We rent handling robots to factories that take flat panels off conveyors and rack them. Hirers change the job every few weeks and drive the machines into their limits.

1. We need a six-axis floor robot arm with a suction frame, 1,500 a year.
2. Payload is 125 kg at the tool flange, tool included, centred up to 250 mm ahead of the flange and 200 mm off its axis. Reach is 3.1 m from the floor axis to the wrist centre.
3. It serves stations all round it, with no dead sector. With full load the three main axes turn at 100°/s or more, the wrist axes at 160°/s.
4. It returns to a taught point within 0.5 mm at full reach.
5. The frame carries panels up to 10 kg, flat or upright, with twice the holding force needed at top speed. Losing power or air must not drop the panel at once.
6. If a hirer runs an axis past its range at full speed, only parts that we can change on site may be damaged.
7. It bolts to our floor plates: eight M20 threads at (±270, ±195) and (±195, ±270) mm from the floor axis. Our trucks allow 1,300 kg.
8. The tool flange follows ISO 9409-1-125-6-M10.
9. Our own cabinets drive it, at 400 V three-phase. Their cables end in one size 24B power plug and one size 10B signal plug. Air comes at 5 bar in an 8 mm hose.
10. Halls reach 45 °C. The cable set must be replaceable with the robot bolted down.
11. The maker is a sand foundry with its own machine shop. It has no horizontal borer and can't grind gear teeth.

## Design

**What full stretch asks**

The payload weighs 125 × 9.81 = 1,226 N. The wrist centre must come 3.1 m out, and the load's centre lies another 215 + 250 = 465 mm beyond it.

I set the shoulder 312 mm ahead of the floor axis, the lower arm at 1,075 mm, and the forearm at 1,730 mm with its axis 225 mm above the elbow. Elbow to wrist is then √(1,730² + 225²) = 1,745 mm. With the arm leaning 76° forward, reach is 312 + 1,075 sin 76° + 1,745 = 3,100 mm.

At that stretch I estimate 8,600 N m at the shoulder (J2), and 1,226 × 0.25 = 307 N m more for a load centred ahead of the flange. The elbow (J3) sees 1,226 × (1.745 + 0.465) = 2,710 N m from the load and about 1,500 from its own weight.

**Springs behind the shoulder**

A 30 N m motor through a 208:1 reducer gives 30 × 208 × 0.85 = 5,300 N m, and the reducer is rated at 7,000. Neither carries 8,900. A counterweight 600 mm behind the shoulder would have to take at least 8,900 − 5,300 = 3,600 N m, or 3,600 / (9.81 × 0.6) = 610 kg, which the 1,300 kg limit rules out.

So a spring balancer pulls on a pin 225 mm from J2. With the arm upright its line passes almost through J2. Fully forward it pulls 23 kN on a 223 mm lever, or about 5,100 N m. The most that remains for the drive, near 30° forward, is about 4,600 N m.

One spring for 23 kN at 750 N/mm² needs 25.4 mm wire and nearly eight active coils. It would be solid at nearly 250 mm, and only 211 mm is left. Three nested springs of 20, 16 and 13 mm wire share the load and stay 48 mm clear of solid. The middle one is wound left-handed. The balancer limits J2 to 60° back and 76° forward.

**Six joints, six reducers**

Each joint is a sealed cycloidal reducer whose main bearings also carry the link. Gear play ahead of a reducer is divided by its ratio, which matters because the teeth are only hobbed.

- J1: the motor drives through 24:96 teeth and 35.6:1 for 3,630 N m rated and 9,080 peak. Tilting is about 8.9 kN m plus 600 kg × 9.81 × 0.312 m, or 10.7 kN m, against 34.
- J2: 4,600 N m is needed and 5,300 given.
- J3: with the load's centre at its farthest, √(465² + 200²) = 506 mm from the wrist centre, 1,226 × 2.251 + 1,500 = 4,260 N m is needed and 30 × 185 × 0.85 = 4,720 given. Short of a crash, J1's peak is about the largest moment that reaches the J2 and J3 bearings, rated at 15,000 and 11,000 N m.
- J4 and J5: the load lies up to √(465² + 200²) = 506 mm off axis. That is 620 N m, plus about 30 for the wrist itself. Each gives 7 × 2 × 61 × 0.85 = 726.
- J6: 1,226 × 0.2 = 245 N m is needed. The reducer allows 410.

**Wrist motors above the elbow**

Two 7 kg motors out at the wrist would add 14 × 9.81 × 1.745 = 240 N m to J3, over half its margin, and their cables would have to cross J4. Instead three motors sit above the elbow and drive three concentric shafts. Bought mitre gears turn the corners, and three spur gears in the far cheek carry J6's drive past the J5 axis.

The 12 mm J6 shaft is 1,480 mm long and turns at 2,640 rpm. Held only at its ends it would whirl near 700 rpm. Two bushes at its thirds raise that to about 5,800 on stiff supports. Each shaft is located at one end and floats at the other, because the aluminium forearm grows about 0.6 mm more than steel over 1.4 m and 40 K.

**Iron low down, aluminium far out**

At 1,500 a year these cored shapes suit sand casting. Base, turret, lower arm, balancer barrel and wrist housing are ductile iron. Elbow casing, forearm and pitch body are A356. The forearm's plain tube between its thick ends, 168 mm outside and 146 inside near the root, weighs about 14 kg. In iron it would weigh 36 and put some 200 N m more on J3. Its static stress near the root is about 3,000 N m / 200 cm³ = 15 N/mm².

For want of a horizontal borer, the forearm's ends are cut upright on a gantry mill, the nose clamped on the finished root. The reducer and motor seats of J2, and likewise of J3, are finished in one holding, within 0.02 mm.

**A stop for more than one turn**

J1 turns ±185°. A fixed 32 mm block against a 40 mm pin at 271 mm radius would leave only 345°. So the turret's stop hangs from a pivot and swings 34° each way onto a padded cheek, which stops J1 at about 187°.

At full speed and load J1 carries about 5.6 kJ with the arm partly drawn in, and 7 kJ or more at full stretch. The base's S355 pin, 56 mm at its root, bends at 55.9³/6 × 430 / 116 ≈ 108 kN, if the steel flows at about 430 N/mm². It absorbs 5.6 kJ in 52 mm of travel and is then renewed; whether it holds 7 kJ is to be tested. J2 and J3 have steel blocks in milled pockets with polyurethane pads, and J5 has pads in its neck.

**Cables, air and the frame**

The harness enters at the base's rear and rises through J1's hollow reducer in a lined pipe. It then follows a channel in the lower arm to the elbow. Loose PTFE-insulated motor wires bear the twist and the heat. A hand hole of 126 × 200 mm reaches the lower clip plate's screws, and the clip slides out to the rear with its plate.

Tool air runs outside along the forearm, and a rotary union passes it across J6 with power and two signals. Four 125 mm cups hold 1,640 N. Half of that, with friction of 0.5, lets a flat 10 kg panel take 36 m/s² sideways. Top speed at full reach asks 2.27² × 3.1 = 16. The suction valve is open without power, and a non-return valve keeps the vacuum if air fails.

**Order of assembly**

The turret receives the J1 reducer and swing stop, then goes down over the base's pipe and is bolted from below. J2, the lower arm and the two motors follow. The balancer is closed in a press, and a screw in its lid jacks the rod out to the crank pin. The forearm is built with its shafts and joined to the elbow casing, and both go on the arm. Then come wrist, harness, covers and frame. Each grease room has a nipple, and reamed hole pairs take a gauge for zeroing.

**Check against the brief**

1. Arm with suction frame: met. 1,500 a year, or 29 a week: not shown; the casting and machining hours have to be set against the maker's capacity.
2. Reach: met, 3,100 mm. Payload: met on static torque at J6, not yet shown at J2 to J5. Their margins of 11 to 15% rest on estimated masses and on stall torques; both have to be settled, the torques for 45 °C.
3. Full turn: met, 370°. Speeds: the drives are set to 130, 115, 125, 180, 180 and 260°/s; with full load they are to be tested. Lifting it at 100°/s with the arm 30° forward asks J2's motor for 4,600 × 1.75 / 0.85 = 9.5 kW against a rating of 5.5, which it can give only for the seconds of a move. J3's asks 4,260 × 1.75 / 0.85 = 8.8 kW. Both motors' heating over a work cycle has to be worked out. J6 loses about 1.4% when J4 and J5 run fast with it.
4. 0.5 mm: not met for a point taught cold, as a forearm 40 K warmer is 21.5 × 10⁻⁶ × 1,400 × 40 = 1.2 mm longer. The controller must correct for its temperature, and the sensor isn't in the model yet. At steady heat: to be tested. The J1 gear pair's 0.2 mm of play alone makes 0.15 mm at full reach.
5. Panels: met at J1's top speed, also upright ahead of the flange, with 2 × 10 × (2.27² × 3.48 + 9.81 / 0.5) = 750 N of 1,640; moves of several axes at once, starts and emergency stops are to be tested. All four cups must seal before the grip signal comes. Without power or air the two valves keep the vacuum; how long it lasts on leaking panels is to be tested.
6. Overrun: not met yet. While J1's pin bends it brakes the turret with 108 kN × 0.271 m = 29 kN m. Most of the inertia lies beyond J2 and J3, so their bearings may see more than their rated 15 and 11 kN m, and they can't be changed on site. The pin must give way to a softer stop with a longer stroke, just as easy to renew; its force has to be worked out from what those bearings stand, for 7 kJ or more, and the harness must bear the extra twist. J2's stops are sized for peak torque and weight, J3's for peak torque alone, and all are renewed after a crash at speed. None is sized for that crash, which could break the castings behind them: J2 and J3 need crushable stops whose stroke is worked out from the energy at full speed, and which will take more room beyond the range. J2's forward one must stop the arm within 48 / 223 = 0.215 rad, or 12°, because there the balancer's springs go solid. J5 needs crushable stops too: its pads give only 3 mm before the pitch body meets the wrist housing's cast rim, and stopping the load's 125 × 0.506² × 3.14² / 2 = 158 J in that takes 53 kN on average, which could damage the housing or J4's bearings. J4 and J6 have no hard stops, only the controller's limits, and the outside tool hose has still to be tried over J4's full turn each way. What J4 breaks if it winds the hose further has to be worked out.
7. Floor pattern: met. Mass: met at an estimated 1,130 kg; heavy castings could bring it near 1,200.
8. Flange: met, with six M10 on 125 mm, an 80 mm centring bore and a 10 mm pin hole.
9. Sockets, air inlet and 400 V windings: met. Whether the cabinets suit the pin layout, RS-485 encoders and 90 V brakes must be asked of the buyer.
10. 45 °C: to be tested. Harness change in place: met.
11. Maker's limits: met; no piece made in the shop needs a horizontal borer or ground teeth.

One joint needs watching: the side plate's eight M10 bolts pass J5's torque on by friction. At 30 kN each, a friction of 0.2 and a mean radius of 37 mm they hold 1,780 N m, while J5 can peak at 2.5 × 726 = 1,815. Friction alone leaves no margin, and one dowel in the middle of the pattern would add none against twisting. So two 10 mm dowels, one among the four bolts at each end, stand 71 mm apart and 10 mm deep in both plate and pitch body. At a mean of 70 N/mm² on the aluminium, kept low because a short pin presses hardest at the joint, they add 70 × 10 × 10 × 0.071 = 497 N m. Together that is about 2,280, a quarter above the peak, but at a friction of 0.15 only 1,830, so the faces' friction has to be measured. In each piece their holes are reamed in the same holding as its J5 seat. But 30 kN under a 16 mm head presses 283 N/mm² on the A356, which yields near 200, so the preload would sink. A steel plate under each four heads must spread it, and isn't in the model yet. The joint is still to be tested.

I haven't drawn the new stops for J1, J2, J3 and J5, the steel plates or the temperature sensor yet, and the model below still has the old stops. I won't release it for building until all of these are in.

design.py (build123d, millimetres) builds the pieces and their assembly, and ends with product, the parts list, where each made piece names the folder of its shop programs. Its other words: bodies: what moves as one, the first standing still; joins: how the copies of a body hold; joints: a tree, each at 0 in the pose drawn; stops: copies that meet at the end of a range; loops: pins that close a linkage; couples: gears, screws, belts and cables; followers: pushed along until they touch; springs: their two ends; order: each copy with the way it comes from, and how far; show: about six seconds of the product at work; stands: false if it is held, hung or bolted down; mounted: what a wall, door or bench holds; pushed: stays until it is moved on; yearly: how many are made in a year; spec: the ratings, loads, sizes and flows of such a product; drives: what moves each axis; tools: tool points with their payload; harnesses: wires and cables with their ends, holds and runs, cut to length; tolerances: datums, sizes and fits that matter, by piece. Part 1 of 5:

FILE: design.py
"""Six-axis floor robot: 125 kg payload, 3.1 m reach, spring balancer, three-shaft wrist, suction frame."""
from bisect import bisect
from dataclasses import dataclass, replace
from functools import cache
from itertools import accumulate
from math import acos, atan2, copysign, cos, degrees, hypot, pi, radians, sin, sqrt, tan

from build123d import *


X, Y, Z = Vector(1, 0, 0), Vector(0, 1, 0), Vector(0, 0, 1)


# ---------------------------------------------------------------- kinds of size

@dataclass(frozen=True)
class Cut:
    """A machined feature at each of its spots; out points away from the metal."""
    name: str
    kind: str           # face, pad (a square face), back, slot, pocket, bore, groove, gland, hole, ream or tap
    spots: list
    out: Vector
    d: float
    depth: float
    inside: float = 0   # the diameter that is open already
    island: float = 0   # the diameter that stays standing
    fit: bool = False   # an H7 seat, with a lead-in
    fine: float = 0     # a thread's pitch, if it isn't the usual one
    stock: float = 0    # what is still to be ground out of a bore

    @property
    def pitch(self):
        return self.fine or pitch_of(self.d)


@dataclass(frozen=True)
class Bolts:
    """Cap screws: the spots lie in the joint face, out points to the heads."""
    spots: list
    out: Vector
    size: int
    grip: float
    length: int

    def moved(self, place):
        return replace(self, spots=[point(place, p) for p in self.spots], out=way(place, self.out))

    def seats(self):
        return [Vector(p) + self.out * self.grip for p in self.spots]

    def holes(self, name):
        return Cut(name, "hole", self.seats(), self.out, SCREW[self.size][3], self.grip + 1)

    def holes_from_joint(self, name):
        return Cut(name, "hole", self.spots, -self.out, SCREW[self.size][3], self.grip + STOCK + 1)

    def spot_faces(self, name, rise):
        return Cut(name, "face", self.seats(), self.out, SCREW[self.size][4], rise)

    def taps(self, name):
        return Cut(name, "tap", self.spots, self.out, self.size, self.length - self.grip + 2 * SCREW[self.size][0])


@dataclass(frozen=True)
class Reducer:
    """A cycloidal unit. Its case seats on z = 0; the carrier's face looks up."""
    flange_d: float
    flange: float
    pilot_d: float
    back: float
    face: float
    carrier_d: float
    bore: float
    case_bolts: Bolts
    carrier_bolts: Bolts
    ratio: float
    torque: int
    moment: int
    kg: float


@dataclass(frozen=True)
class Stop:
    """A stop block, which is struck along y, and the cast boss in whose pocket it stands."""
    size: tuple
    sunk: float
    boss: tuple
    bolts: Bolts
    pad: tuple


@dataclass(frozen=True)
class Motor:
    """A brake servo motor. Its flange seats on z = 0; the shaft points down."""
    square: float
    flange: float
    length: float
    spigot_d: float
    shaft_d: float
    shoulder: float
    shaft: float
    key: float
    end_thread: int
    rotor_d: float
    stack: float
    bolts: Bolts
    ring_d: float
    torque: int
    brake: int
    kw: float
    kg: float
    amps: float         # at the stall torque
    mm2: float
    plug: int           # the power socket's thread
    plug_rise: float    # its axis above the housing


def at(origin, z_dir=Z, x_dir=None):
    z_dir = Vector(z_dir)
    return Plane(origin, x_dir=x_dir or (Y if abs(z_dir.X) > 0.9 else X), z_dir=z_dir).location


def point(place, p=(0, 0, 0)):
    return (place * Pos(Vector(p))).position


def way(place, v=Z):
    return point(place, v) - place.position


def polar(r, angle, centre=(0, 0)):
    return centre[0] + r * cos(radians(angle)), centre[1] + r * sin(radians(angle))


def spaced(count, first=0.0):
    return [first + 360 * k / count for k in range(count)]


def grouped(groups, each, step, first=0.0):
    return [a + step * (k - (each - 1) / 2) for a in spaced(groups, first) for k in range(each)]


def ring(d, angles, z=0.0):
    return [Vector(*polar(d / 2, a), z) for a in angles]


# ---------------------------------------------------------------- standards and fits

# ISO 4762: pitch, head, socket, clearance hole, spot face
SCREW = {3: (0.5, 5.5, 2.5, 3.4, 7), 4: (0.7, 7, 3, 4.5, 8), 6: (1, 10, 5, 6.6, 12), 8: (1.25, 13, 6, 9, 16),
         10: (1.5, 16, 8, 11, 20), 12: (1.75, 18, 10, 13.5, 24), 16: (2, 24, 14, 17.5, 30)}
# DIN 6885 by shaft: width, height, depth in the shaft, depth in the hub
KEY = {12: (4, 4, 2.5, 1.8), 15: (5, 5, 3, 2.3), 19: (6, 6, 3.5, 2.8), 20: (6, 6, 3.5, 2.8), 30: (8, 7, 4, 3.3), 35: (10, 8, 5, 3.3),
       50: (14, 9, 5.5, 3.8)}
# ISO 15: bore, outside, width
BEARING = {"6822": (110, 140, 16), "6010": (50, 80, 16), "6206": (30, 62, 16), "6306": (30, 72, 19), "16101": (12, 30, 8),
           "6303": (17, 47, 14), "6912": (60, 85, 13), "NA4908": (40, 62, 23)}
WASHER = {6: (6.6, 28, 3), 10: (11, 44, 4)}     # shaft end washers: bore, outside, thickness
# DIN 471 by shaft and DIN 472 by bore: groove, thickness, groove width, radial width
SHAFT_CLIP = {12: (11.5, 1, 1.1, 1.8)}
BORE_CLIP = {47: (49.5, 1.75, 1.85, 4.4), 80: (83.5, 2.5, 2.65, 7)}
PLUG = (10, 1, 8)                               # DIN 906: thread, pitch, length
ZERO_HOLE = (6, 11)                             # a two-pin gauge fits a pair of these across a joint at its zero
CORD, GLAND_WIDTH, GLAND_DEPTH = 3, 4, 2.3      # O-rings in joint faces
THIN_CORD, THIN_GLAND = 2, (2.7, 1.5)           # O-rings on the reducers' pilots and under the caps
PILOT_RING_Z = -4
STOCK = 3                                       # on cast faces that are machined
LEAD = 0.5                                      # lead-in chamfers
EDGE_BREAK = 0.3                                # on the cut edges of castings and hood; it isn't drawn
CUTTER_R, POCKET_R = 10, 5
K5, P7 = 0.01, 0.02                             # ISO 286: a bearing is tight on its shaft (k5) or in its bore (P7), never both
G7, U6 = 0.03, 0.04                             # a bore in which a ring floats; a steel pin that stays tight in warm aluminium
PLAY = 0.05
BUSH_PRESS, BUSH_PLAY = 0.03, 0.09              # pressing a bush in takes 0.025 of its play
DRAFT, WALL_DRAFT = 2, 1.1
BACKLASH = 0.1

# ---------------------------------------------------------------- axes and pose

SHOULDER_X, SHOULDER_Z = -312, 670
ARM_LENGTH = 1075
ELBOW_OFFSET = 225
FOREARM_LENGTH = 1730
FLANGE_REACH = 215
ARM_LEAN, FOREARM_RISE, TOOL_TURN = 38, 4, 50
J1_LIMIT, J4_LIMIT, J5_LIMIT, J6_LIMIT = 185, 360, 125, 360
J2_FORWARD, J2_BACK = 76, 60
J3_DOWN, J3_UP = 88, 213

WORLD, FLIP = Location(), Rot(180, 0, 0)
ARM = Pos(SHOULDER_X, 0, SHOULDER_Z) * Rot(0, ARM_LEAN, 0)                  # z runs up the lower arm
ELBOW = ARM * Pos(0, 0, ARM_LENGTH) * Rot(0, FOREARM_RISE - ARM_LEAN, 0)    # the forearm runs along -x
WRIST = ELBOW * Pos(-FOREARM_LENGTH, 0, ELBOW_OFFSET)
PITCH = WRIST * Rot(0, -90 - FOREARM_RISE, 0)                               # the flange lies along -x
TOOL = PITCH * at((-FLANGE_REACH, 0, 0), -X, Z) * Rot(0, 0, -TOOL_TURN)     # z leaves the flange

# ---------------------------------------------------------------- reducers and motors

J1 = Reducer(480, 35, 410, 35, 95, 370, 94, Bolts(ring(450, spaced(24, 7.5)), Z, 12, 35, 55),
             Bolts(ring(310, spaced(18, 10), 95), Z, 16, 35, 60), 35.6, 4900, 34000, 118)
J2 = Reducer(395, 35, 344, 75, 75, 310, 0, Bolts(ring(370, spaced(24, 7.5)), Z, 12, 35, 55),
             Bolts(ring(250, grouped(3, 8, 13.5, 60), 75), Z, 16, 38, 60), 208, 7000, 15000, 100)
J3 = Reducer(325, 30, 276, 65, 65, 250, 0, Bolts(ring(301, spaced(24, 7.5)), Z, 12, 30, 55),
             Bolts(ring(212, grouped(3, 8, 12, 42), 65), Z, 12, 37, 55), 185, 4900, 11000, 57)
J4 = Reducer(222, 28, 182, 25, 52, 164, 34, Bolts(ring(204, spaced(12, 15)), Z, 8, 28, 45),
             Bolts(ring(144, grouped(2, 4, 20), 52), Z, 10, 22, 35), 61, 800, 2200, 15)
J5 = Reducer(188, 20, 150, 8, 55, 136, 0, Bolts(ring(170, spaced(12, 15)), Z, 8, 20, 35),
             Bolts(ring(110, grouped(3, 3, 24, 0), 55), Z, 10, 12, 25), 61, 780, 2150, 9)
J6 = Reducer(160, 18, 128, 8, 45, 116, 0, Bolts(ring(146, spaced(12, 15)), Z, 6, 18, 30),
             Bolts(ring(99, grouped(6, 2, 26, 0), 45), Z, 8, 10, 20), 61, 410, 1660, 6)
# Wound for 400 V: at 4000 rpm their back-EMF is 345 and 339 V
BIG = Motor(174, 20, 235, 114.3, 35, 15, 70, 45, 10, 100, 130, Bolts(ring(200, spaced(4, 45)), Z, 12, 20, 40), 124, 30, 35, 5.5, 28, 21, 6, 40, 26)
SMALL = Motor(110, 14, 165, 95, 19, 10, 50, 32, 6, 58, 80, Bolts(ring(130, spaced(4, 45)), Z, 8, 14, 30), 100, 7, 8, 1.8, 7, 5, 1, 23, 17)
# The J5 and J6 carriers are bored through, so that an anvil backs the input while its mitre gear is pressed on; a cap then shuts the bore
END_CAP, END_CAP_SUNK = (22, 7), 1
SPIGOT = 5
J1_WAY, MOTOR_WAY, MOTOR_WALL = 76, 108, 40   # cored ways to the main motors, and the wall under those of J2 and J3
SOCKET_BACK = 95                        # the power socket lies so far ahead of the housing's end
EFFICIENCY, OVERLOAD, TOP_RPM, VOLTS = 0.85, 2.5, 4000, 400

# Encoder under each motor's cap
BOARD_D, BOARD_T, BOARD_RISE = 62, 1.6, 8
MAGNET_D, MAGNET_T, MAGNET_RISE = 6, 3, 2
ENCODER_PINS = ("+5V", "SD", "GND", "SDN", "VBAT")
SOCKET_OFF, SOCKET_D, SOCKET_LENGTH = 18, 14.6, 36
SOCKET_THREAD, SOCKET_PITCH, SOCKET_FLAT, SOCKET_NUT = 16, 1.5, 7, (19, 3)
CAP_D, CAP_HEIGHT, CAP_WALL, CAP_FLANGE_D = 78, 32, 2.5, 98
CAP_FLANGE_T, CAP_SEAL_D, CAP_ROOT_R = 3.5, 76, 1.5
SOCKET_COLLAR = CAP_HEIGHT - CAP_WALL - BOARD_RISE - BOARD_T
BOARD_BOLTS = Bolts(ring(50, spaced(2, 90), BOARD_RISE), Z, 3, BOARD_T, 8)
CAP_BOLTS = Bolts(ring(88, spaced(4, 45)), Z, 4, CAP_FLANGE_T, 10)

# ---------------------------------------------------------------- cable clips

TRUNK_D, SLEEVE_D, HOSE_D = 28, 45, 38      # what the clips close on
CLIP_BAND, CLIP_WIDTH, CLIP_TAB, CLIP_EAR = 2.5, 15, 2, 14
CLIP_BOLT = Bolts([(0, 0, 0)], Z, 6, CLIP_TAB, 12)
CLIP_BOSS_D = 30

# ---------------------------------------------------------------- base and J1

FOOT, FOOT_T, FOOT_CORNER = 610, 32, 45
ANCHORS = [(sx * a, sy * b, FOOT_T - 2) for a, b in ((270, 195), (195, 270)) for sx in (-1, 1) for sy in (-1, 1)]
ANCHOR_D, ANCHOR_SEAT_D = 24, 46
BASE_TOP, BASE_ROOF = 211, 170
BASE_DRUM = [(0, 10), (222, 10), (210, 60), (204, BASE_TOP + STOCK), (182, BASE_TOP + STOCK), (182, 208), (0, 208)]
BASE_ROOM = [(0, -9), (196, -9), (186, 150), (176, BASE_ROOF - STOCK), (40, BASE_ROOF - STOCK), (40, 220), (0, 220)]
BASE_RIB = [(190, 20), (375, 20), (375, 38), (190, 175)]
RIB_T = 18
TUNNEL_ROOT, TUNNEL_END, TUNNEL_W, TUNNEL_H, TUNNEL_WALL = 110, 466, 304, 176, 14
CORE_WINDOW = [(285, 70, 30), (150, 70, 30), (150, -70, 30), (285, -70, 30)]
# A hand hole in the tunnel's roof reaches the back of the connector plate and the screws of the clip plate
HATCH_AT, HAND_HOLE, HATCH, HATCH_T = Pos(382, 0, TUNNEL_H), (126, 200), (154, 246), 2
HATCH_BOLTS = Bolts([(u, v, 0) for u in (-55, 55) for v in (-112, 112)], Z, 6, HATCH_T, 12)
PLATE_W, PLATE_T = 300, 4
PLATE_AT = at((TUNNEL_END, 0, TUNNEL_H / 2), X, Y)
PLATE_BOLTS = Bolts([(u, v, 0) for u in (-120, 0, 120) for v in (-79, 79)], Z, 6, PLATE_T, 12)
# Heavy-duty sockets of sizes 24B and 10B: where on the plate, the window's length, the screws' distance
INLETS = {"Power": ((-30, 0), 113, 130), "Signal": ((45, -15), 66, 83)}
INLET_WINDOW, INLET_WIDTH, INLET_HEIGHT = 36, 44, 28
INLET_BOLTS = {name: Bolts([(u, s * span / 2, 0) for u in (-16, 16) for s in (-1, 1)], Z, 4, 6, 10) for name, (_, _, span) in INLETS.items()}
BATTERY_AT, BATTERY_BOX = (-102, 0), (80, 104, 74)  # four cells IEC LR20, 34.2 x 61.5, stand two by two under its cap
BATTERY_BOLTS = Bolts([(0, -46, 0), (0, 46, 0)], Z, 4, 6, 10)
FUSE_AT, FUSE_THREAD, FUSE_LENGTH = (18, 54), 12, 30
AIR_AT, AIR_THREAD = (110, -20), 16
EARTH_BOLT = Bolts([(110, 35, 0), (84, -54, 0)], -Z, 6, 2, 12)     # the protective earth, and the cables' screens
# The trunk is clipped to a plate on the bench, and slides in with it from the rear
CLIP_PLATE_AT, CLIP_PLATE_T = Pos(345, 0, 46), 6
CLIP_PLATE_BOLTS = Bolts([(0, -60, 0), (0, 60, 0)], Z, 8, CLIP_PLATE_T, 20)
CLIP_ON_PLATE = at((-160, TRUNK_D / 2 + CLIP_EAR, CLIP_PLATE_T), Z, -Y)
BASE_CLIP = CLIP_PLATE_AT * CLIP_ON_PLATE
PIPE_D, PIPE_BORE, PIPE_FOOT, PIPE_TOP, PIPE_PRESS = 90, 80, 176, 430, 0.06
LINER_FOOT, LINER_BORE, LINER_COLLAR = 160, 70, 6
J1_SEAT = 300
J1_AT = at((0, 0, J1_SEAT), -Z)
BASE_SEAL_AT, BASE_SEAL_D = Pos(0, 0, J1_SEAT - J1.face), 140
J1_MODULE, CENTRE_TEETH, J1_TEETH = 2.5, 96, 24
CENTRE_Z, CENTRE_FACE, CENTRE_BORE = 354, 25, 100
CENTRE_GEAR = [(J1_MODULE * (CENTRE_TEETH + 2), CENTRE_FACE), (120, 32), (BEARING["6822"][0] + K5, 48)]
CENTRE_BOLTS = Bolts(ring(146, spaced(6)), Z, 8, 15, 25)
J1_PINION = [(48, 29), (J1_MODULE * (J1_TEETH + 2), 58)]
PIPE_SEAL = (PIPE_D, 115, 12)
# J1 turns more than once round, so its stop hangs on the turret and gives way: a pin in the base swings it against a padded cheek
SWING_AT, SWING_ANGLE = at((250, 0, 318), X, -Z), 34        # x runs down the hanging stop
SWING_STOP, SWING_HEAD = (134, 32, 40), 20
SWING_PIN, SWING_PIN_SUNK = [(20 + 2 * P7, 70), (30, 76)], 28
YOKE = [(81, 116, 18), (-20, 92, 26), (-20, -92, 26), (81, -116, 18)]
YOKE_T, YOKE_ROOT = 42, (58, 224, 76)
# J1 at full speed and load, with the arm partly drawn in (5.6 kJ), bends the pin by 25 degrees, at 110 kN and in 11 degrees of J1. It is then renewed,
# but its force may overload the J2 and J3 bearings, so a softer stop must still take its place
STOP_PIN = [(56 - 2 * PLAY, 168), (40, 201)]
STOP_PIN_AT, STOP_SOCKET = Pos(-SWING_AT.position.X - YOKE_T / 2, 0, 10), (56, 85)
SOCKET_BOSS, SOCKET_CORE = [(-195, 0, 24), (STOP_PIN_AT.position.X, 0, 61)], STOP_SOCKET[0] - 4
PIN_SCREW, PIN_SCREW_AT = (8, 30), at((SOCKET_BOSS[1][0] - SOCKET_BOSS[1][2], 0, 48), -X)

# ---------------------------------------------------------------- turret and J2

J2_AT = at((SHOULDER_X, -95, SHOULDER_Z), -Y)
J1_MOTOR_AT = at((0, J1_MODULE * (CENTRE_TEETH + J1_TEETH) / 2, 425))
J2_MOTOR_AT = at((SHOULDER_X, 30, SHOULDER_Z), Y, X)
TURRET_TOP, CENTRE_SEAT, SEAL_SEAT = 424, 386, 404
TURRET_DISC = [(0, J1_SEAT - STOCK), (244, J1_SEAT - STOCK), (243, 338), (225, 352), (208, 404), (78, 404), (70, TURRET_TOP), (0, TURRET_TOP)]
TURRET_ROOM = [(0, 280), (202, 280), (202, 345), (188, 386), (90, 386), (86, CENTRE_SEAT - STOCK), (52, CENTRE_SEAT - STOCK), (52, 440), (0, 440)]
# Outlines are belts round circles (x, z, radius); a negative radius is a hollow
CHEEK = [(SHOULDER_X, SHOULDER_Z, 210), (-452, 480, 50), (-225, 352, 36), (-120, 372, 30)]
CHEEK_Y = (-92, 12)
CHEEK_POCKET = [(-425, 478, 16), (-262, 388, 14), (-225, 428, 14), (-140, 428, 14), (-142, 520, 16), (SHOULDER_X, SHOULDER_Z, -196)]
TIE = [(-150, 385, 30), (170, 385, 30), (375, 480, -95), (340, 657, 66), (300, 742, 58), (50, 1062, -258), (-115, 808, 42), (-200, 790, 72)]
TIE_WINDOW = [(70, 690, 35), (20, 480, 35), (130, 480, 35), (165, 690, 35)]
TIE_Y = (-91, -63)
BRACKET = [(340, 657, 62), (-35, 690, -152), (-128, 526, 14), (-128, 327, 26), (176, 341, 40)]
BRACKET_Y = (-456, -426)
FORK_PADS = [(132, 505, 92, 46), (232, 545, 78, 76)]     # x, z, width, height
FORK_HOLES = [(108, 505), (156, 505), (218, 565), (218, 525)]
BRACKET_HOLES = [(-71, 486), (-14, 484)]
FLOOR = [(-120, -150, 25), (-120, -420, 25), (175, -420, 25), (175, -110, 25)]
# The shelf under the balancer is a box of two cells, so that the springs' pull doesn't twist it
FLOOR_Z = (304, 366)
FLOOR_CELLS, FLOOR_CELL, FLOOR_CELL_END = (-54, 109), (145, 30), -262
J2_STOP_R, J2_STOP_ANGLES = 257, (31, 212)
STOP_LUG = [(*polar(J2_STOP_R, J2_STOP_ANGLES[1], (SHOULDER_X, SHOULDER_Z)), 44), (-440, 500, 45), (-460, 640, 45)]
# A stop block stands in a pocket, which takes the blow (87 kN from peak torque and weight); its bolts only keep it from tipping
STOP_PAD, STOP_COUNTERBORE, STOP_BOSS_R = (50, 8, 30), 26, 20
J2_BLOCK = Stop((64, 40, 45), 10, (94, 84, 50), Bolts(ring(32, spaced(2)), Z, 16, 28, 55), STOP_PAD)
J2_STOPS = [J2_AT * Rot(0, 0, a) * Pos(J2_STOP_R, 0, 0) for a in J2_STOP_ANGLES]
TRUNK_TOP = 650
TRUNK_CLIP = at((-TRUNK_D / 2 - CLIP_EAR, -TRUNK_D / 2 - CLIP_BAND, TRUNK_TOP), Y, X)
SLEEVE_CLIPS = [at((225, -25, 590), Y, X), at((160, -250, 372), Z, (0.8, -0.6, 0)), at((-105, -385, 452), Z, Y)]
# Each grease room has a nipple, and an outlet whose plug is taken out for filling
TURRET_NIPPLES = [at((150, 60, 408)), at((SHOULDER_X, 16, SHOULDER_Z - 125), Y)]
TURRET_OUTLET = at((-150, 70, 408))
TIE_BOSS = at((-37, -95, 744), -Y)
NIPPLE_THREAD, NIPPLE_BOSS_D = 6, 24

# ---------------------------------------------------------------- balancer

CRANK_R, BALANCER_Y = 225, -260
TRUNNION = Vector(340, BALANCER_Y, 657)
CRANK = point(ARM, (CRANK_R, BALANCER_Y, 0))
EYE_Z = (CRANK - TRUNNION).length
BALANCER = at(TRUNNION, CRANK - TRUNNION, Y.cross(CRANK - TRUNNION))    # z runs out along the rod
BARREL_R, BARREL_BORE_R, BARREL_FRONT, BARREL_REAR, SPRING_SEAT = 140, 123, 345, -128, 320
BOSS_D, BOSS_REACH = 92, 160
LID = [(0, 52), (78, 52), (96, 37), (128, 30), (BARREL_R - 1, 16), (BARREL_R, -STOCK), (BARREL_BORE_R + 1, -STOCK), (BARREL_BORE_R - 1, 16), (80, 22),
       (66, 39), (0, 39)]
LID_BOLTS = Bolts(ring(262, spaced(6)), Z, 6, 15, 30)
LID_AT = at((0, 0, BARREL_REAR), -Z)
LID_COVER_AT, LID_COVER_D, LID_COVER_T = Pos(0, 0, LID[0][1]), 136, 2   # closes the jacking hole
LID_COVER_BOLTS = Bolts(ring(108, spaced(2, 90)), Z, 6, LID_COVER_T, 12)
BARREL_FOOT, BARREL_FOOT_W = (64, 32, 10, -116, -58), 190                # the barrel rests on it on the bench
ROD_D, ROD_LENGTH, ROD_THREAD, ROD_PITCH = 50, 440, 24, 2
ROD_ENDS, RELIEF = (58, 34), 5
GUIDE_BUSH, NOSE_RECESS = (ROD_D, 60, 50), (76, 15)                     # the eye's shank enters the recess
GUIDE_FRONT = BARREL_FRONT - NOSE_RECESS[1]
TRUNNION_BUSH = (50, 58, 26, 72, 4)                                     # bore, outside, length, flange, its thickness
TRUNNION_SPAN = 200                                                     # from the barrel's axis to each cap
TRUNNION_PIN = [(94, 12), (TRUNNION_BUSH[0] - BUSH_PLAY, 78.7)]         # the tips locate the barrel sideways
TRUNNION_BOLTS = Bolts(ring(72, spaced(4, 45), 12), -Z, 6, 5, 20)
TRUNNION_PINS = [at(TRUNNION + Y * s * (TRUNNION_SPAN + TRUNNION_PIN[0][1]), Y * -s) for s in (-1, 1)]
NUT = (36, 22)
# Together 59 N/mm: they pull 10.5 kN with the arm upright and 23 kN fully forward, at 750 MPa, and stay 48 mm clear of solid
SPRING_WIRE = "54SiCr6, 1850 MPa"
# Wire, outside, active coils, free length, hand
SPRINGS = {"Outer": (20, 236, 5.75, 600, "right"), "Middle": (16, 184, 8, 620, "left"), "Inner": (13, 140, 10.5, 580, "right")}
# Each spring is centred by a step of the plate inside it and by a step of the barrel round it
SEAT_STEP, SEAT_PLAY, PISTON_T = 8, 2, 32
SEAT_DROP = {"Outer": 2 * SEAT_STEP, "Middle": SEAT_STEP, "Inner": 0}
PISTON = [(SPRINGS["Outer"][1], PISTON_T - SEAT_DROP["Outer"]),
          *((outside - 2 * wire - 1, PISTON_T - SEAT_DROP[name] + SEAT_STEP) for name, (wire, outside, *_) in SPRINGS.items())]
EYE_R, EYE_W, EYE_SHANK, EYE_NECK = 45, 22, 92, 54
EYE_SCREW, EYE_SCREW_AT = (8, 12), at((74, EYE_NECK / 2, 0), Y)         # locks the rod's thread
EYE_NIPPLE = Rot(0, 0, 135) * at((EYE_R + 2, 0, 0), X)
PISTON_Z = EYE_Z - EYE_SHANK - ROD_LENGTH
CRANK_PIN = [(84, 10), (48, 16.5), (BEARING["NA4908"][0] - 0.02, 78)]   # g6; its bolt clamps the inner ring
CRANK_COLLAR = (50, 5)                                                  # the inner ring bears on it
CRANK_FACE = BALANCER_Y + BEARING["NA4908"][2] / 2
CRANK_AT = at((CRANK_R, BALANCER_Y - BEARING["NA4908"][2] / 2 - CRANK_PIN[1][1], 0), Y)
CRANK_BOLT = Bolts([(0, 0, 80)], -Z, 16, 80, 110)

# ---------------------------------------------------------------- lower arm

ARM_FACE, ARM_PARTING, ARM_WALL = -272, -205, 14
# along the arm, front edge, rear edge, inner face
ARM_ROWS = [(-206, -204, 204, -149), (60, -205, 200, -149), (120, -209, 180, -149), (194, -215, 131, -149), (295, -224, 72, -138),
            (390, -230, 55, -122), (533, -229, 56, -128), (660, -227, 62, -146), (773, -225, 68, -166), (855, -220, 88, -178),
            (932, -214, 140, -181), (1017, -208, 188, -181), (1265, -198, 197, -181)]
ARM_HUBS, ARM_FULLNESS = (206, 190), (5, 7)
ARM_ROOM, ARM_HUB_CORES = (90, 985), (340, 372)
HUB_POCKETS, HUB_SEALS = {"J2": (98, 22), "J3": (78, 4)}, {"J2": 206, "J3": 172}   # radius and depth; O-ring
CHANNEL_FLOOR, DISH_FLOOR = -228, -240
CHANNEL = [(-230, -230, 30), (290, -230, 30), (290, 30, 30), (185, 98, -20), (345, 450, -360), (-50, 660, 25), (-112, 660, 25),
           (-182, 215, -28), (-260, 150, 30)]
THROAT = [(-62, 640, 26), (-62, 950, 26), (-98, 950, 26), (-98, 640, 26)]
DISH = [(0, ARM_LENGTH, 132), (-112, 935, 34)]
UNDER_CHANNEL = [(-250, 40, 28), (250, 40, 28), (130, 330, 28), (30, 420, -20), (-30, 682, 28), (-134, 682, 28), (-196, 235, -22), (-270, 180, 28)]
UNDER_THROAT = [(-40, 640, 28), (30, 868, -40), (230, 960, 28), (230, 1020, 28), (-240, 1020, 28), (-240, 900, 28), (-180, 840, -30), (-120, 640, 28)]
HUB_RECESS_D = 286
HUB_CROWNS, CROWN_RISE = {"J2": 202, "J3": 172}, 10                             # the cast middles, inside the bolt rings
CRANK_LUG = [(CRANK_R, 0, 44), (150, 35, 30), (150, -35, 30)]
J2_LUG = [(*polar(J2_STOP_R, 104), 21), (*polar(J2_STOP_R, 123), 21)]
CORE_HOLES, CORE_HOLE_D = [(-86, 370), (-84, 640)], 64
ARM_BOSSES = [(-197, 641), (26, 642), (26, 379), (-198, 378), (47, 886), (-180, 888), (-180, 180)]
RIM_BOSSES = [polar(170, a, (0, ARM_LENGTH)) for a in grouped(1, 4, 13, 6.5)]
BOSS_FACE = -274
COVER, COVER_T = (166, 262), 2
COVER_AT = at((-80, BOSS_FACE, 490), -Y)
COVER_BOLTS = Bolts([(u, v, 0) for u in (-66, 66) for v in (-108, 108)], Z, 6, COVER_T, 12)
STRAP_T, STRAP_W = 2, 50
STRAP = [(-43, 0), (-24, 0), (-24, SLEEVE_D), (24, SLEEVE_D), (24, 0), (43, 0)]
STRAP_BOLTS = Bolts([(u, v, 0) for u in (-14, 14) for v in (-35, 35)], Z, 6, STRAP_T, 12)
STRAPS = [at((-68, CHANNEL_FLOOR, 258), -Y, Z), at((-80, DISH_FLOOR, 825), -Y, Z)]
J2_IN_ARM = at((0, J2_AT.position.Y, 0), -Y)
J3_AT = at((0, -135, 0), -Y)
J3_IN_ARM = Pos(0, 0, ARM_LENGTH) * J3_AT
HUBS = {"J2": (J2, J2_IN_ARM), "J3": (J3, J3_IN_ARM)}
HUB_SEAL_AT = {axis: place * Pos(0, 0, unit.face) * FLIP for axis, (unit, place) in HUBS.items()}
CROWN_AT = {axis: place * Pos(0, 0, unit.face + unit.carrier_bolts.grip + CROWN_RISE) for axis, (unit, place) in HUBS.items()}
ARM_OUTLETS = [CROWN_AT["J2"] * Pos(-10, 68, 0), CROWN_AT["J3"] * Pos(-10, 62, 0)]

# ---------------------------------------------------------------- elbow casing

CASING_FRONT, CASING_BACK, GEAR_ROOM = -351, -208, (-321, -243, 220)            # the room: from, to, diameter
CASING_WEB = [(0, 0, 166), (-160, 222, -52), (-250, 232, 24), (-305, 232, 24), (-285, 45, 44)]
CASING_WEB_Y = (-124, -44)
CASING_RING = [(0, -STOCK), (169, -STOCK), (170, 27), (168, 62), (146, 100), (0, 100)]
CASING_POCKET = [(-284, 88, 14), (-278, 45, 14), (-190, -12, 12), (-182, 72, 14)]
# J1 bends the web sideways, so its neck is a box: it is cored from above, and two far ribs tie the ring to the gearbox
CASING_RELIEF, CASING_RELIEF_Z = (66, 44, 14, -166, -79), (108, 200)
FAR_RIBS = [(-36, 16, 76, 162), (-22, 24, 50, 90)]                              # crest, cove at the gearbox, lower and upper side
FAR_RIB_X, FAR_RIB_Y = (-272, -62), (-84, 8)
WEB_PAD, WEB_PAD_AT = (52, 32, 6, 8), at((-218, -132, 170), -Y) * Rot(0, 0, -40)
GUSSET, GUSSET_X = [(-84, -182, 8), (-56, -182, 8), (50, -108, 8), (-84, -90, 8)], (-322, -276)
GEARBOX = [(-100, 91, 15), (-100, 5, 15), (-3, -106, 15), (82, -106, 15), (100, 5, 15), (100, 91, 15)]
GEARBOX_R = 120
WRIST_MODULE, MOTOR_CIRCLE, PINION_WAY = 2, 75, 68
PINION_TEETH = {"J4": 25, "J5": 25, "J6": 30}
WHEEL_TEETH = {axis: 2 * MOTOR_CIRCLE // WRIST_MODULE - teeth for axis, teeth in PINION_TEETH.items()}
WRIST_MOTORS = [at((CASING_BACK, *polar(MOTOR_CIRCLE, a, (0, ELBOW_OFFSET))), X, side) for a, side in ((140, Z), (40, Y), (-58, Y))]
J3_MOTOR_AT = at((0, -20, 0), Y, -X)
# The arm's lug lies flat on 27 x 35 of the pad: J3's peak torque gives 66 kN, 70 MPa on the polyurethane and 106 MPa on the pocket's wall
J3_BLOCK = Stop((36, 80, 70), 30, (68, 136, 59), Bolts(ring(40, spaced(2, 90)), Z, 16, 51, 80), (36, STOP_PAD[1], 36))
J3_STOP_R, J3_STOP_ANGLE, J3_OVERRUN = 184, 276, 1
J3_STOP = J3_AT * Rot(0, 0, J3_STOP_ANGLE) * Pos(J3_STOP_R, 0, 0)
J3_STOP_LUG = [(-90, -105, 25), (-24, -198, 21), (65, -188, 21), (110, -84, 25)]
J3_LUG_R, J3_LUG_END = (160, 194), -139
HOOD_T, HOOD_Z, HOOD_X = 4, 364, (-197, 104)
HOOD = [(-133, -192), (-133, 0), (135, 0), (135, -24)]
HOOD_TONGUE = (-272, -100, 60)                                                  # its front edge, and its two sides
HOOD_BOLTS = Bolts([(x, y, 0) for x in (-256, -226) for y in (-5, 42)], Z, 8, HOOD_T, 20)
SKIRT_BOLTS = Bolts([(x, HOOD[0][0] + HOOD_T / 2, z) for x, z in ((91, 191), (-183, 340))], -Y, 8, HOOD_T, 20)
SKIRT_SEATS = [at(spot, -Y) for spot in SKIRT_BOLTS.spots]
SKIRT_LUGS = [[(*SKIRT_BOLTS.spots[0][::2], 13), (40, 145, 13), (104, 108, 13)], [(*SKIRT_BOLTS.spots[1][::2], 13), (-232, 322, 13), (-228, 285, 13)]]
SKIRT_LUG_Y, SKIRT_ROOT = (-129, -117), (30, 56, 10, -229, 302)
HOOD_PAD = (-241, 18, 56, 84)
VALVES_AT = Pos(-95, -70, HOOD_Z + HOOD_T)
VALVE_RAIL, VALVE_NODE, VALVE, VALVE_PITCH = (330, 84, 21), (98, 84, 83), (28, 70, 58), 37
GLAND = 20
VALVE_PORTS = [at((-135, 54, 57), Y), at((-95, 54, 33), Y), at((-VALVE_RAIL[0] / 2 - GLAND, 0, 57), -X)]   # bus, air in, air out
VALVE_BOLTS = Bolts([(-50, -25, 0), (-50, 25, 0), (156, -25, 0), (156, 25, 0)], Z, 4, VALVE_RAIL[2], 25)
ELBOW_STRAP = Pos(-300, 0, ELBOW_OFFSET) * Rot(44, 0, 0) * at((0, 0, 134), Z, Y)
ELBOW_CLIP = Pos(-308, 0, ELBOW_OFFSET) * Rot(-20, 0, 0) * at((14, 0, 134), Z, -X)
CASING_NIPPLES = [at((-290, 126, ELBOW_OFFSET), Y), at((0, -31, -112), Y)]
CASING_OUTLET = Pos(-290, 0, ELBOW_OFFSET) * Rot(-128, 0, 0) * Pos(0, 0, 126)

# ---------------------------------------------------------------- forearm and its shafts

NOSE = 240                                                                      # from the wrist centre back to the forearm's end
FOREARM_AT = at((CASING_FRONT, 0, ELBOW_OFFSET), -X, Z)                         # z runs to the wrist, x is up
TUBE_LENGTH = FOREARM_LENGTH - NOSE + CASING_FRONT
ROOT_R, ROOT_T, ROOT_SPIGOT = 117, 20, (160, 10)
FOREARM_SKIN = [(92, ROOT_T + STOCK + 1), (86, 60), (84, 130), (84, 600), (82, 954), (83, 1024), (94, 1066), (110, 1094), (113, 1114)]
FOREARM_ROOM = [(34, -20), (34, 42), (66, 52), (73, 90), (72, 954), (74, 1029), (82, 1066), (42, 1072), (42, 1092), (88, 1094), (88, TUBE_LENGTH + 20)]
NOSE_SEAL, NOSE_WALL = (72, 95, 10), 1089                                       # keeps the grease in the J4 reducer
FOREARM_NIPPLE, FOREARM_OUTLET = at((0, 114, 1104), Y), at((-114, 0, 1104), -X)
FOREARM_BOSS = at((90, 0, 794), X)
ROOT_BOLTS = Bolts(ring(208, spaced(12, 15)), Z, 10, ROOT_T, 35)
ROOT_BEARING_Z, ROOT_SEAL_D = 9, 172
SADDLES, SADDLE_RISE, SADDLE_D = (291, 954), 92, 64
SUPPORT_T, SUPPORT_W = 6, 50
SUPPORT = [(-22, 0), (25, 0), (25, 95)]
SUPPORT_BOLTS = Bolts([(-14, -4, 0), (14, -4, 0)], Z, 6, SUPPORT_T, 16)
HOSE_CLIP_BOLT = replace(CLIP_BOLT, length=CLIP_TAB + SUPPORT_T)
SUPPORTS = [at((SADDLE_RISE, 0, z), X, -Z) for z in SADDLES]
SUPPORT_EYE = Vector(0, 22, 84)
HOSE_SLOPES = (308, 44)
J4_AT = at((NOSE, 0, 0), -X)
WHEEL_D, PINION_D = ({axis: WRIST_MODULE * (n + 2) for axis, n in teeth.items()} for teeth in (WHEEL_TEETH, PINION_TEETH))
# The J5 and J6 shafts are located at their mitre gears, the J4 shaft at its wheel; the other ends float as the forearm warms
FLOAT = 2
# Each shaft: diameter, bore, front end (from the wrist centre), rear end (from the elbow), key lengths
SHAFTS = {"J4": (50, 34, 270, -329, (36, 25)), "J5": (30, 18, 40, -273, (18, 22)), "J6": (12, 0, 15, -235, (12, 20))}
SHAFT_BARS = {"J4": 51, "J5": 31, "J6": 12.5}                                   # the middles stay as drawn, and give the ground seats their shoulders
SHOULDER_RINGS = {"J4": (50 + PLAY, 62, 3), "J5": (30 + PLAY, 42, 2.5)}         # DIN 988
# Three lip seals shut the elbow's gear room: round the J4 wheel's hub, round the J5 wheel's, and round the J6 shaft
# The J5 wheel's keyway is closed with sealant, which isn't drawn
ROOT_SEAL, WHEEL_SEAL, TUBE_SEAL = NOSE_SEAL, (42, BEARING["6206"][1], 7), (SHAFTS["J6"][0], 19, 3)
# Two oil-filled bushes steady the J6 shaft. Each sits on an O-ring, which grips the J5 tube's bore as drawn
STEADY_BUSH, STEADY_RING, STEADY_GLAND = (12 + PLAY, 17.5, 16), (15, 1.5), (15.6, 2)
# Each wheel: its front end, its steps outside and inside
WHEELS = {"J4": (-360, [(64, 4), (ROOT_SEAL[0], 42), (WHEEL_D["J4"], 60)], [(50 - P7, 36 - FLOAT), (BEARING["6206"][1], 60)]),
          "J5": (-308, [(WHEEL_SEAL[0], 14), (WHEEL_D["J5"], 32), (46, 35)], [(30 - P7, 35)]),
          "J6": (-270, [(WHEEL_D["J6"], 18), (24, 26.5)], [(12 - P7, 26.5)])}
PINIONS = {"J4": [(34, 81), (PINION_D["J4"], 101)], "J5": [(34, 57), (PINION_D["J5"], 77)], "J6": [(34, 33), (PINION_D["J6"], 53)]}
PINION_SCREWS = {"J4": 65, "J5": 55, "J6": 30}
PINION_SINK = {"J4": 12, "J5": 0, "J6": 0}
SHIM, SUPPORT_RING = (12 + PLAY, 18, 0.5), (24, 29.9, 2)                        # DIN 988; a J6 mitre gear's shim is picked to set its mesh

# ---------------------------------------------------------------- wrist

NECK = [(0, 0), (48, 0), (48, 135), (53, 161), (89, 163), (89, 195), (79, 195), (79, 191), (0, 191)]
NECK_ROOM = [(0, 0), (33, 0), (33, 200), (0, 200)]
KNUCKLE = [(0, -55), (94, -55), (94, -30), (66, -22), (58, 20), (52, 46), (37, 47), (37, 55), (33, 55), (33, 77), (0, 77)]
KNUCKLE_ROOM = [(0, -60), (72, -60), (72, -43), (50, -39), (42, 20), (36, 34), (19, 34), (19, 80), (0, 80)]
NECK_BEARING_X, PIVOT_ROOT, PIVOT_Y, PIVOT_END = 80, 49, 60, 74
# The wrist's seal lies outside the pivot bearing, and runs on a hard, ground sleeve
PIVOT_D, PIVOT_SEAL = BEARING["6912"][0] - K5, (65, BEARING["6912"][1], 8)
SEAL_SLEEVE = (PIVOT_D - BUSH_PRESS, PIVOT_SEAL[0], PIVOT_Y - PIVOT_ROOT - 1)
NECK_SEAL_AT, NECK_SEAL_D = at((NOSE - J4.face, 0, 0), X), 100
NECK_BEARINGS = (NECK_BEARING_X, NOSE - J4.face - BEARING["6306"][2] - 4 * PLAY)
NECK_BEARING_END = NECK_BEARING_X + BEARING["6306"][2]
J5_AT = at((0, -52, 0), -Y)
J6_AT = at((-150, 0, 0), -X)
# Mitre gears: module, teeth, face, hub, apex to back
BIG_MITRE, SHORT_MITRE, SMALL_MITRE = (2.5, 24, 10.5, 48, 62), (2.5, 24, 10.5, 40, 43), (2, 20, 9, 27, 29.5)
MITRE_BORE, MITRE_SEAT = SHAFTS["J6"][0], SMALL_MITRE[-1] + SHIM[2]
# Spacers take the mitre gears' thrust to the J4 carrier; the gear's is faced to set the J5 mesh: bore, outside, length
GEAR_SPACER = (30.1, 40, NECK_BEARING_X - BIG_MITRE[-1])
SHAFT_SPACER, BEARING_SPACER = ((*size, NECK_BEARINGS[1] - NECK_BEARING_END) for size in (GEAR_SPACER[:2], (62, 71.9)))
SPUR_TEETH, SPUR_Y, SPUR_W = 28, 80, 14
SPUR_STEP = WRIST_MODULE * SPUR_TEETH
SPUR = [(WRIST_MODULE * (SPUR_TEETH + 2), SPUR_W)]
CROSS_START, CROSS_BEARINGS, CROSS_KEY = 15, (37, 55), 12
CROSS_SHAFT = [(MITRE_BORE, MITRE_SEAT - CROSS_START), (17 + K5, 36), (22, 40), (17 + K5, SPUR_Y - CROSS_START), (15 + K5, SPUR_Y + SPUR_W - CROSS_START)]
# The idler's pin is shut in between two blind bores: pressed into the pitch body's (u6), its raceway (h6) borne by the cover's
IDLER_SEAT, IDLER_COVER_SEAT = (14, 22), (16, 6)
IDLER_PIN = [(IDLER_SEAT[0] + U6, IDLER_SEAT[1] + 0.5), (IDLER_COVER_SEAT[0] - K5, 45.5)]
IDLER_BEARING, THRUST_WASHER = (16 + PLAY, 22, 12), (16.2, 30, 1.5)
FAR_CHEEK, FAR_CHEEK_Y = [(0, 0, 80), (-126, 42, 22), (-127, 0, 22), (-126, -42, 22)], (50, 97)
BRIDGE = [(-122, 42, 18), (-136, 48, 12), (-137.5, 0, 12), (-136, -48, 12), (-122, -42, 18)]
DRUM = [(0, -48), (50, -48), (83, -22), (83, STOCK), (0, STOCK)]
SIDE_PLATE, SIDE_PLATE_Y = [(0, 0, 90), (-128, 44, 22), (-128, -44, 22)], (-103, -127)
# The grip of these bolts on bare, dry faces, and a dowel at each end, take J5's torque from the side plate to the pitch body
SIDE_BOLTS = Bolts([(x, SIDE_PLATE_Y[0], s * z) for x in (-136, -116) for z in (25, 46) for s in (-1, 1)], -Y, 10, 16, 35)
SIDE_COUNTERBORE = 18
SIDE_DOWELS, DOWEL = [(-126, SIDE_PLATE_Y[0], s * 35.5) for s in (-1, 1)], (10, 20)
POCKET_FLOOR, GEAR_COVER_T = SPUR_Y - 1, 11
IDLER_Y = POCKET_FLOOR + THRUST_WASHER[2] + PLAY
IDLER_W = FAR_CHEEK_Y[1] - THRUST_WASHER[2] - 5 * PLAY - IDLER_Y
GEAR_COVER_BOLTS = Bolts([(x, FAR_CHEEK_Y[1], s * z) for x, z in ((55, 30), (-5, 63), (-70, 55), (-128, 46)) for s in (-1, 1)], Y, 6, 5, 16)
WRIST_NIPPLE, WRIST_OUTLET = at((0, 0, 65)), at((0, 0, -65), -Z)
PITCH_OUTLET = at(point(J6_AT, Z * DRUM[0][1]) - Y * 23, X)                     # in the back of the drum
# Past J5's range the pitch body meets a pad in the neck, then the cast rim round it
J5_STOPS, J5_STOP_RIM = [at((117, 0, s * 46), Z * s) for s in (1, -1)], 5
COVER_NIPPLE = at((-SPUR_STEP / 2, FAR_CHEEK_Y[1] + GEAR_COVER_T - 2, 22), Y)
# ISO 9409-1-125-6-M10
FLANGE, FLANGE_BORES = [(160, 24)], [(80, 8), (50, 20), (J6.carrier_d, 24)]
TOOL_BOLTS = Bolts(ring(125, spaced(6, 30)), Z, 10, 12, 25)
TOOL_DOWEL = (62.5, 0, 0)

# ---------------------------------------------------------------- gripper

UNION_BORE = 96
ADAPTER = [(FLANGE_BORES[0][0] - PLAY, 6), (150, 18), (104, 30), (UNION_BORE - PLAY, 94)]
BEAM_GROOVE, BEAM_ROOM = 8, 0.4                                                 # its flanks back up the grip of the beam bolts
BEAM_SEAT = ADAPTER[-1][1] - BEAM_GROOVE
ADAPTER_DROP = BEAM_SEAT - ADAPTER[0][1]
BAR, BEAM_LENGTH, CROSSBAR, CROSSBAR_LENGTH = 40, 850, (30, 15), 300
BEAM_BOLTS = Bolts([(x, y, 0) for x in (-30, 30) for y in (-10, 10)], Z, 8, BAR, 55)
CROSSBAR_X, CUP_Y, CUP_THREAD, CUP_STEM, CUP_D = 300, 130, 10, 21, 125
CROSSBAR_BOLTS = Bolts([(0, -9, 0), (0, 9, 0)], Z, 6, CROSSBAR[1], 25)
EJECTOR_X, EJECTOR = 200, (76, 40, 30)
EJECTOR_PORTS = [at((12 * sx, 30 * sy, 18), Y * sy) for sx in (1, -1) for sy in (-1, 1)]
EJECTOR_INLET, EJECTOR_SOCKET = at((-34, -12, 14), -X), at((-34, 12, 14), -X)
EJECTOR_BOLTS = Bolts([(-31, 0, 0), (31, 0, 0)], Z, 4, 5, 12)
# RELEASE shuts the nozzle and blows air into the cups. They share one vacuum, so GRIPPED (-0.6 bar) comes only when all four are sealed
EJECTOR_COIL, EJECTOR_SILENCER = (20, 14, 11), (16, 11)
# A rotary union takes the air, the 24 V and these two signals across J6: z leaves the flange
UNION_ROTOR = [(122, 3), (112, 37), (132, BEAM_SEAT - ADAPTER[-2][1])]
UNION_Z = ADAPTER_DROP - UNION_ROTOR[-1][1]
UNION_D, UNION_MID = 140, 44
UNION_AT = at((-FLANGE_REACH, 0, 0), -X, Z)
UNION_ELBOW_R, UNION_SIDE, UNION_TILT = 88, 35, 20
UNION_ELBOW = Rot(0, 0, UNION_SIDE) * Pos(UNION_ELBOW_R, 0, UNION_MID)
UNION_INLET = UNION_ELBOW * Rot(0, 90 + UNION_TILT, 0) * Pos(0, 0, GLAND + 4)
UNION_OUTLET, UNION_LEAD = at((78, 0, 70), X), at((70, -13, 68), X)
UNION_BOLTS = Bolts([(-57, -9, 0), (-57, 9, 0)], Z, 6, BAR, 50)
STAY_T, STAY_Y = 4, FAR_CHEEK_Y[1] + GEAR_COVER_T
STAY_BOLTS = Bolts([(-98, STAY_Y, -45), (-98, STAY_Y, 45), *((-FLANGE_REACH - UNION_MID + s * 8, STAY_Y, 0) for s in (1, -1))], Y, 6, STAY_T, 12)


# ================================================================ features

def belt(circles, grow=0.0):
    """The outline that a belt takes anticlockwise round circles (u, v, radius)."""
    circles = [(Vector(u, v), r + grow) for u, v, r in circles]
    normals = []
    for (a, ra), (b, rb) in zip(circles, circles[1:] + circles[:1]):
        normals.append(atan2((b - a).Y, (b - a).X) - acos((ra - rb) / (b - a).length))
    on = lambda k, angle: circles[k][0] + Vector(cos(angle), sin(angle)) * circles[k][1]
    with BuildSketch() as outline:
        with BuildLine():
            for k, (_, r) in enumerate(circles):
                first, last = normals[k - 1], normals[k]
                turn = (last - first) % (2 * pi) - (2 * pi if r < 0 else 0)
                ThreePointArc(on(k, first), on(k, first + turn / 2), on(k, last))
                Line(on(k, last), on((k + 1) % len(circles), last))
        make_face()
    return outline.sketch


def oblong(w, h, r, u=0.0, v=0.0):
    return [(u + su * (w / 2 - r), v + sv * (h / 2 - r), r) for su, sv in ((1, 1), (-1, 1), (-1, -1), (1, -1))]


def slab(circles, place, height, top=0.0, foot=0.0, draft=0.0):
    """A belt outline raised from its place by height (lowered, if negative), with draft and rounded edges."""
    with BuildPart() as block:
        if draft:
            loft([belt(circles), Pos(0, 0, height) * belt(circles, -abs(height) * tan(radians(draft)))], ruled=True)
        else:
            extrude(belt(circles), height, dir=Z)
        for level, radius in ((height, top), (0, foot)):
            if radius:
                fillet(block.edges().filter_by_position(Axis.Z, level - 0.01, level + 0.01), radius)
    return place * block.part


def wall(circles, y0, y1, top=0.0, foot=0.0, draft=0.0):
    """A slab with its outline in x and z, from y0 to y1."""
    return slab(circles, at((0, y0, 0), -Y), y0 - y1, top, foot, draft)


def lug(corners, y0, y1):
    """A drafted block with its corners in x and z, from y0 to y1."""
    with BuildPart() as block:
        with BuildSketch(Plane.XZ.offset(-y0)):
            Polygon(*corners, align=None)
        extrude(amount=y0 - y1, taper=DRAFT)
    return block.part

def spun(profile, place=WORLD, radius=0.0, sharp=()):
    """A profile (r, z) revolved about its place's z; the corners off the axis are rounded, but for the sharp ones."""
    with BuildPart() as solid:
        with BuildSketch(Plane.XZ) as half:
            with BuildLine():
                Polyline(*profile, close=True)
            make_face()
            if radius:
                keep = [profile[k] for k in sharp]
                fillet([v for v in half.vertices() if v.X > 0.01 and all(hypot(v.X - r, v.Y - z) > 0.01 for r, z in keep)], radius)
        revolve(axis=Axis.Z)
    return place * solid.part


def boss(place, d, sunk, rise=STOCK):
    """A round cast boss with draft and stock, whose machined top will be its place."""
    return spun([(0, rise), (d / 2, rise), (d / 2 + (sunk + rise) * tan(radians(2 * DRAFT)), -sunk), (0, -sunk)], place)


def contour(steps, inside=False, lead=LEAD):
    """The points (r, z) of turned steps (diameter, up to z), with every outer corner chamfered."""
    points, side = [], 1 if inside else -1
    for k, (d, end) in enumerate(steps):
        r, start = d / 2, steps[k - 1][1] if k else 0
        proud = lambda j: not 0 <= j < len(steps) or (steps[j][0] - d) * side > 2 * LEAD
        points += [(r + side * lead, start), (r, start + lead)] if proud(k - 1) else [(r, start)]
        points += [(r, end - lead), (r + side * lead, end)] if proud(k + 1) else [(r, end)]
    return points


def turned(steps, bores=()):
    inner = contour(bores, True) if bores else [(0, 0), (0, steps[-1][1])]
    return spun(contour(steps) + inner[::-1])


def sleeve(bore, outside, z0, z1):
    return spun([(bore / 2, z0), (outside / 2, z0), (outside / 2, z1), (bore / 2, z1)])


def pitch_of(d):
    return SCREW[d][0] if d in SCREW else ROD_PITCH


def pilot_drill(cut):
    """Diameter and full depth of the drill under a hole, a reamer or a tap."""
    if cut.kind == "tap":
        return round(cut.d - cut.pitch + 0.01, 1), cut.depth + 2 * cut.pitch
    return (cut.d - 0.3, cut.depth + 2) if cut.kind == "ream" else (cut.d, cut.depth)


def cutter(cut):
    """What a cut takes away at one spot."""
    r, deep, core = cut.d / 2, cut.depth, cut.island / 2
    if cut.kind in ("face", "back"):
        if cut.fit:
            top = deep - STOCK
            return spun([(core, 0), (r, 0), (r, deep + 1), (core - LEAD, deep + 1), (core - LEAD, top), (core, top - LEAD)])
        return sleeve(cut.island, cut.d, 0, deep + 1)
    if cut.kind == "pad":
        return slab(oblong(cut.d, cut.d, CUTTER_R), WORLD, deep + 1)
    if cut.kind in ("groove", "gland"):
        return sleeve(cut.island, cut.d, -deep, 0)
    if cut.kind == "bore":
        mouth = [(r + LEAD, 0), (r, -LEAD)] if cut.fit else [(r, 0)]
        return spun([(0, 0), *mouth, (r, -deep), (0, -deep)])
    d, full = pilot_drill(cut)
    step = [] if cut.kind == "hole" else [(d / 2, -deep), (d / 2, -full)]
    return spun([(0, 0), (r, 0), (r, -deep), *step, (0, -full - 0.3 * d)])


def machine(cuts):
    """Takes the cuts from the part that is being built."""
    for kinds in (("face", "pad", "back", "slot"), ("pocket", "bore", "groove", "gland"), ("hole", "ream", "tap")):
        tools = []
        for cut in (c for c in cuts if c.kind in kinds):
            if cut.kind in ("slot", "pocket"):
                a, b = map(Vector, cut.spots)
                run = (b - a).length
                outline = [(0, 0, cut.d / 2), (run, 0, cut.d / 2)] if cut.kind == "slot" else oblong(run, cut.d, POCKET_R, run / 2)
                tools.append(slab(outline, at(a, cut.out, b - a), cut.depth + 1))
            else:
                tool = cutter(cut)
                tools += [Plane(spot, z_dir=cut.out).location * tool for spot in cut.spots]
        if tools:
            add(tools, mode=Mode.SUBTRACT)


def cut_at(name, kind, place, d, depth, z=0.0, flip=False, **more):
    return Cut(name, kind, [point(place, (0, 0, z))], way(place, -Z if flip else Z), d, depth, **more)


def case_seat(name, unit, place, rim):
    """Face, pilot bore and bolt ring for a reducer's case."""
    cored = unit.pilot_d - 2 * STOCK
    return [cut_at(name + " face", "face", place, rim, STOCK, inside=cored),
            cut_at(name + " pilot", "bore", place, unit.pilot_d, min(unit.back, 25) + 1, inside=cored, fit=True),
            unit.case_bolts.moved(place).taps(name + " bolt ring")]


def carrier_seat(name, unit, place, rim, deep, inside=0.0, rise=STOCK):
    """A rim and the pilot recess that takes a reducer's carrier."""
    return [cut_at(name + " rim", "face", place, rim, rise, unit.face - deep, True, inside=inside),
            cut_at(name + " pilot", "bore", place, unit.carrier_d, deep, unit.face - deep, True, inside=inside, fit=True)]


def gland(name, place, ring_d):
    return cut_at(name + " O-ring groove", "gland", place, ring_d - 1 + 2 * GLAND_WIDTH, GLAND_DEPTH, island=ring_d - 1)


def motor_seat(name, motor, place, cored):
    return [cut_at(name + " face", "pad", place, motor.square + 7, STOCK, inside=0.7 * cored),
            cut_at(name + " spigot", "bore", place, motor.spigot_d, SPIGOT + 1, inside=cored, fit=True),
            gland(name, place, motor.ring_d),
            motor.bolts.moved(place).taps(name + " bolts")]


def inline_motor_seat(name, place):
    """The spigot's seat runs right through the wall, so that it is finished in one holding with the reducer's pilot."""
    face, spigot, *rest = motor_seat(name, BIG, place, MOTOR_WAY)
    return [face, replace(spigot, depth=MOTOR_WALL + STOCK), *rest]
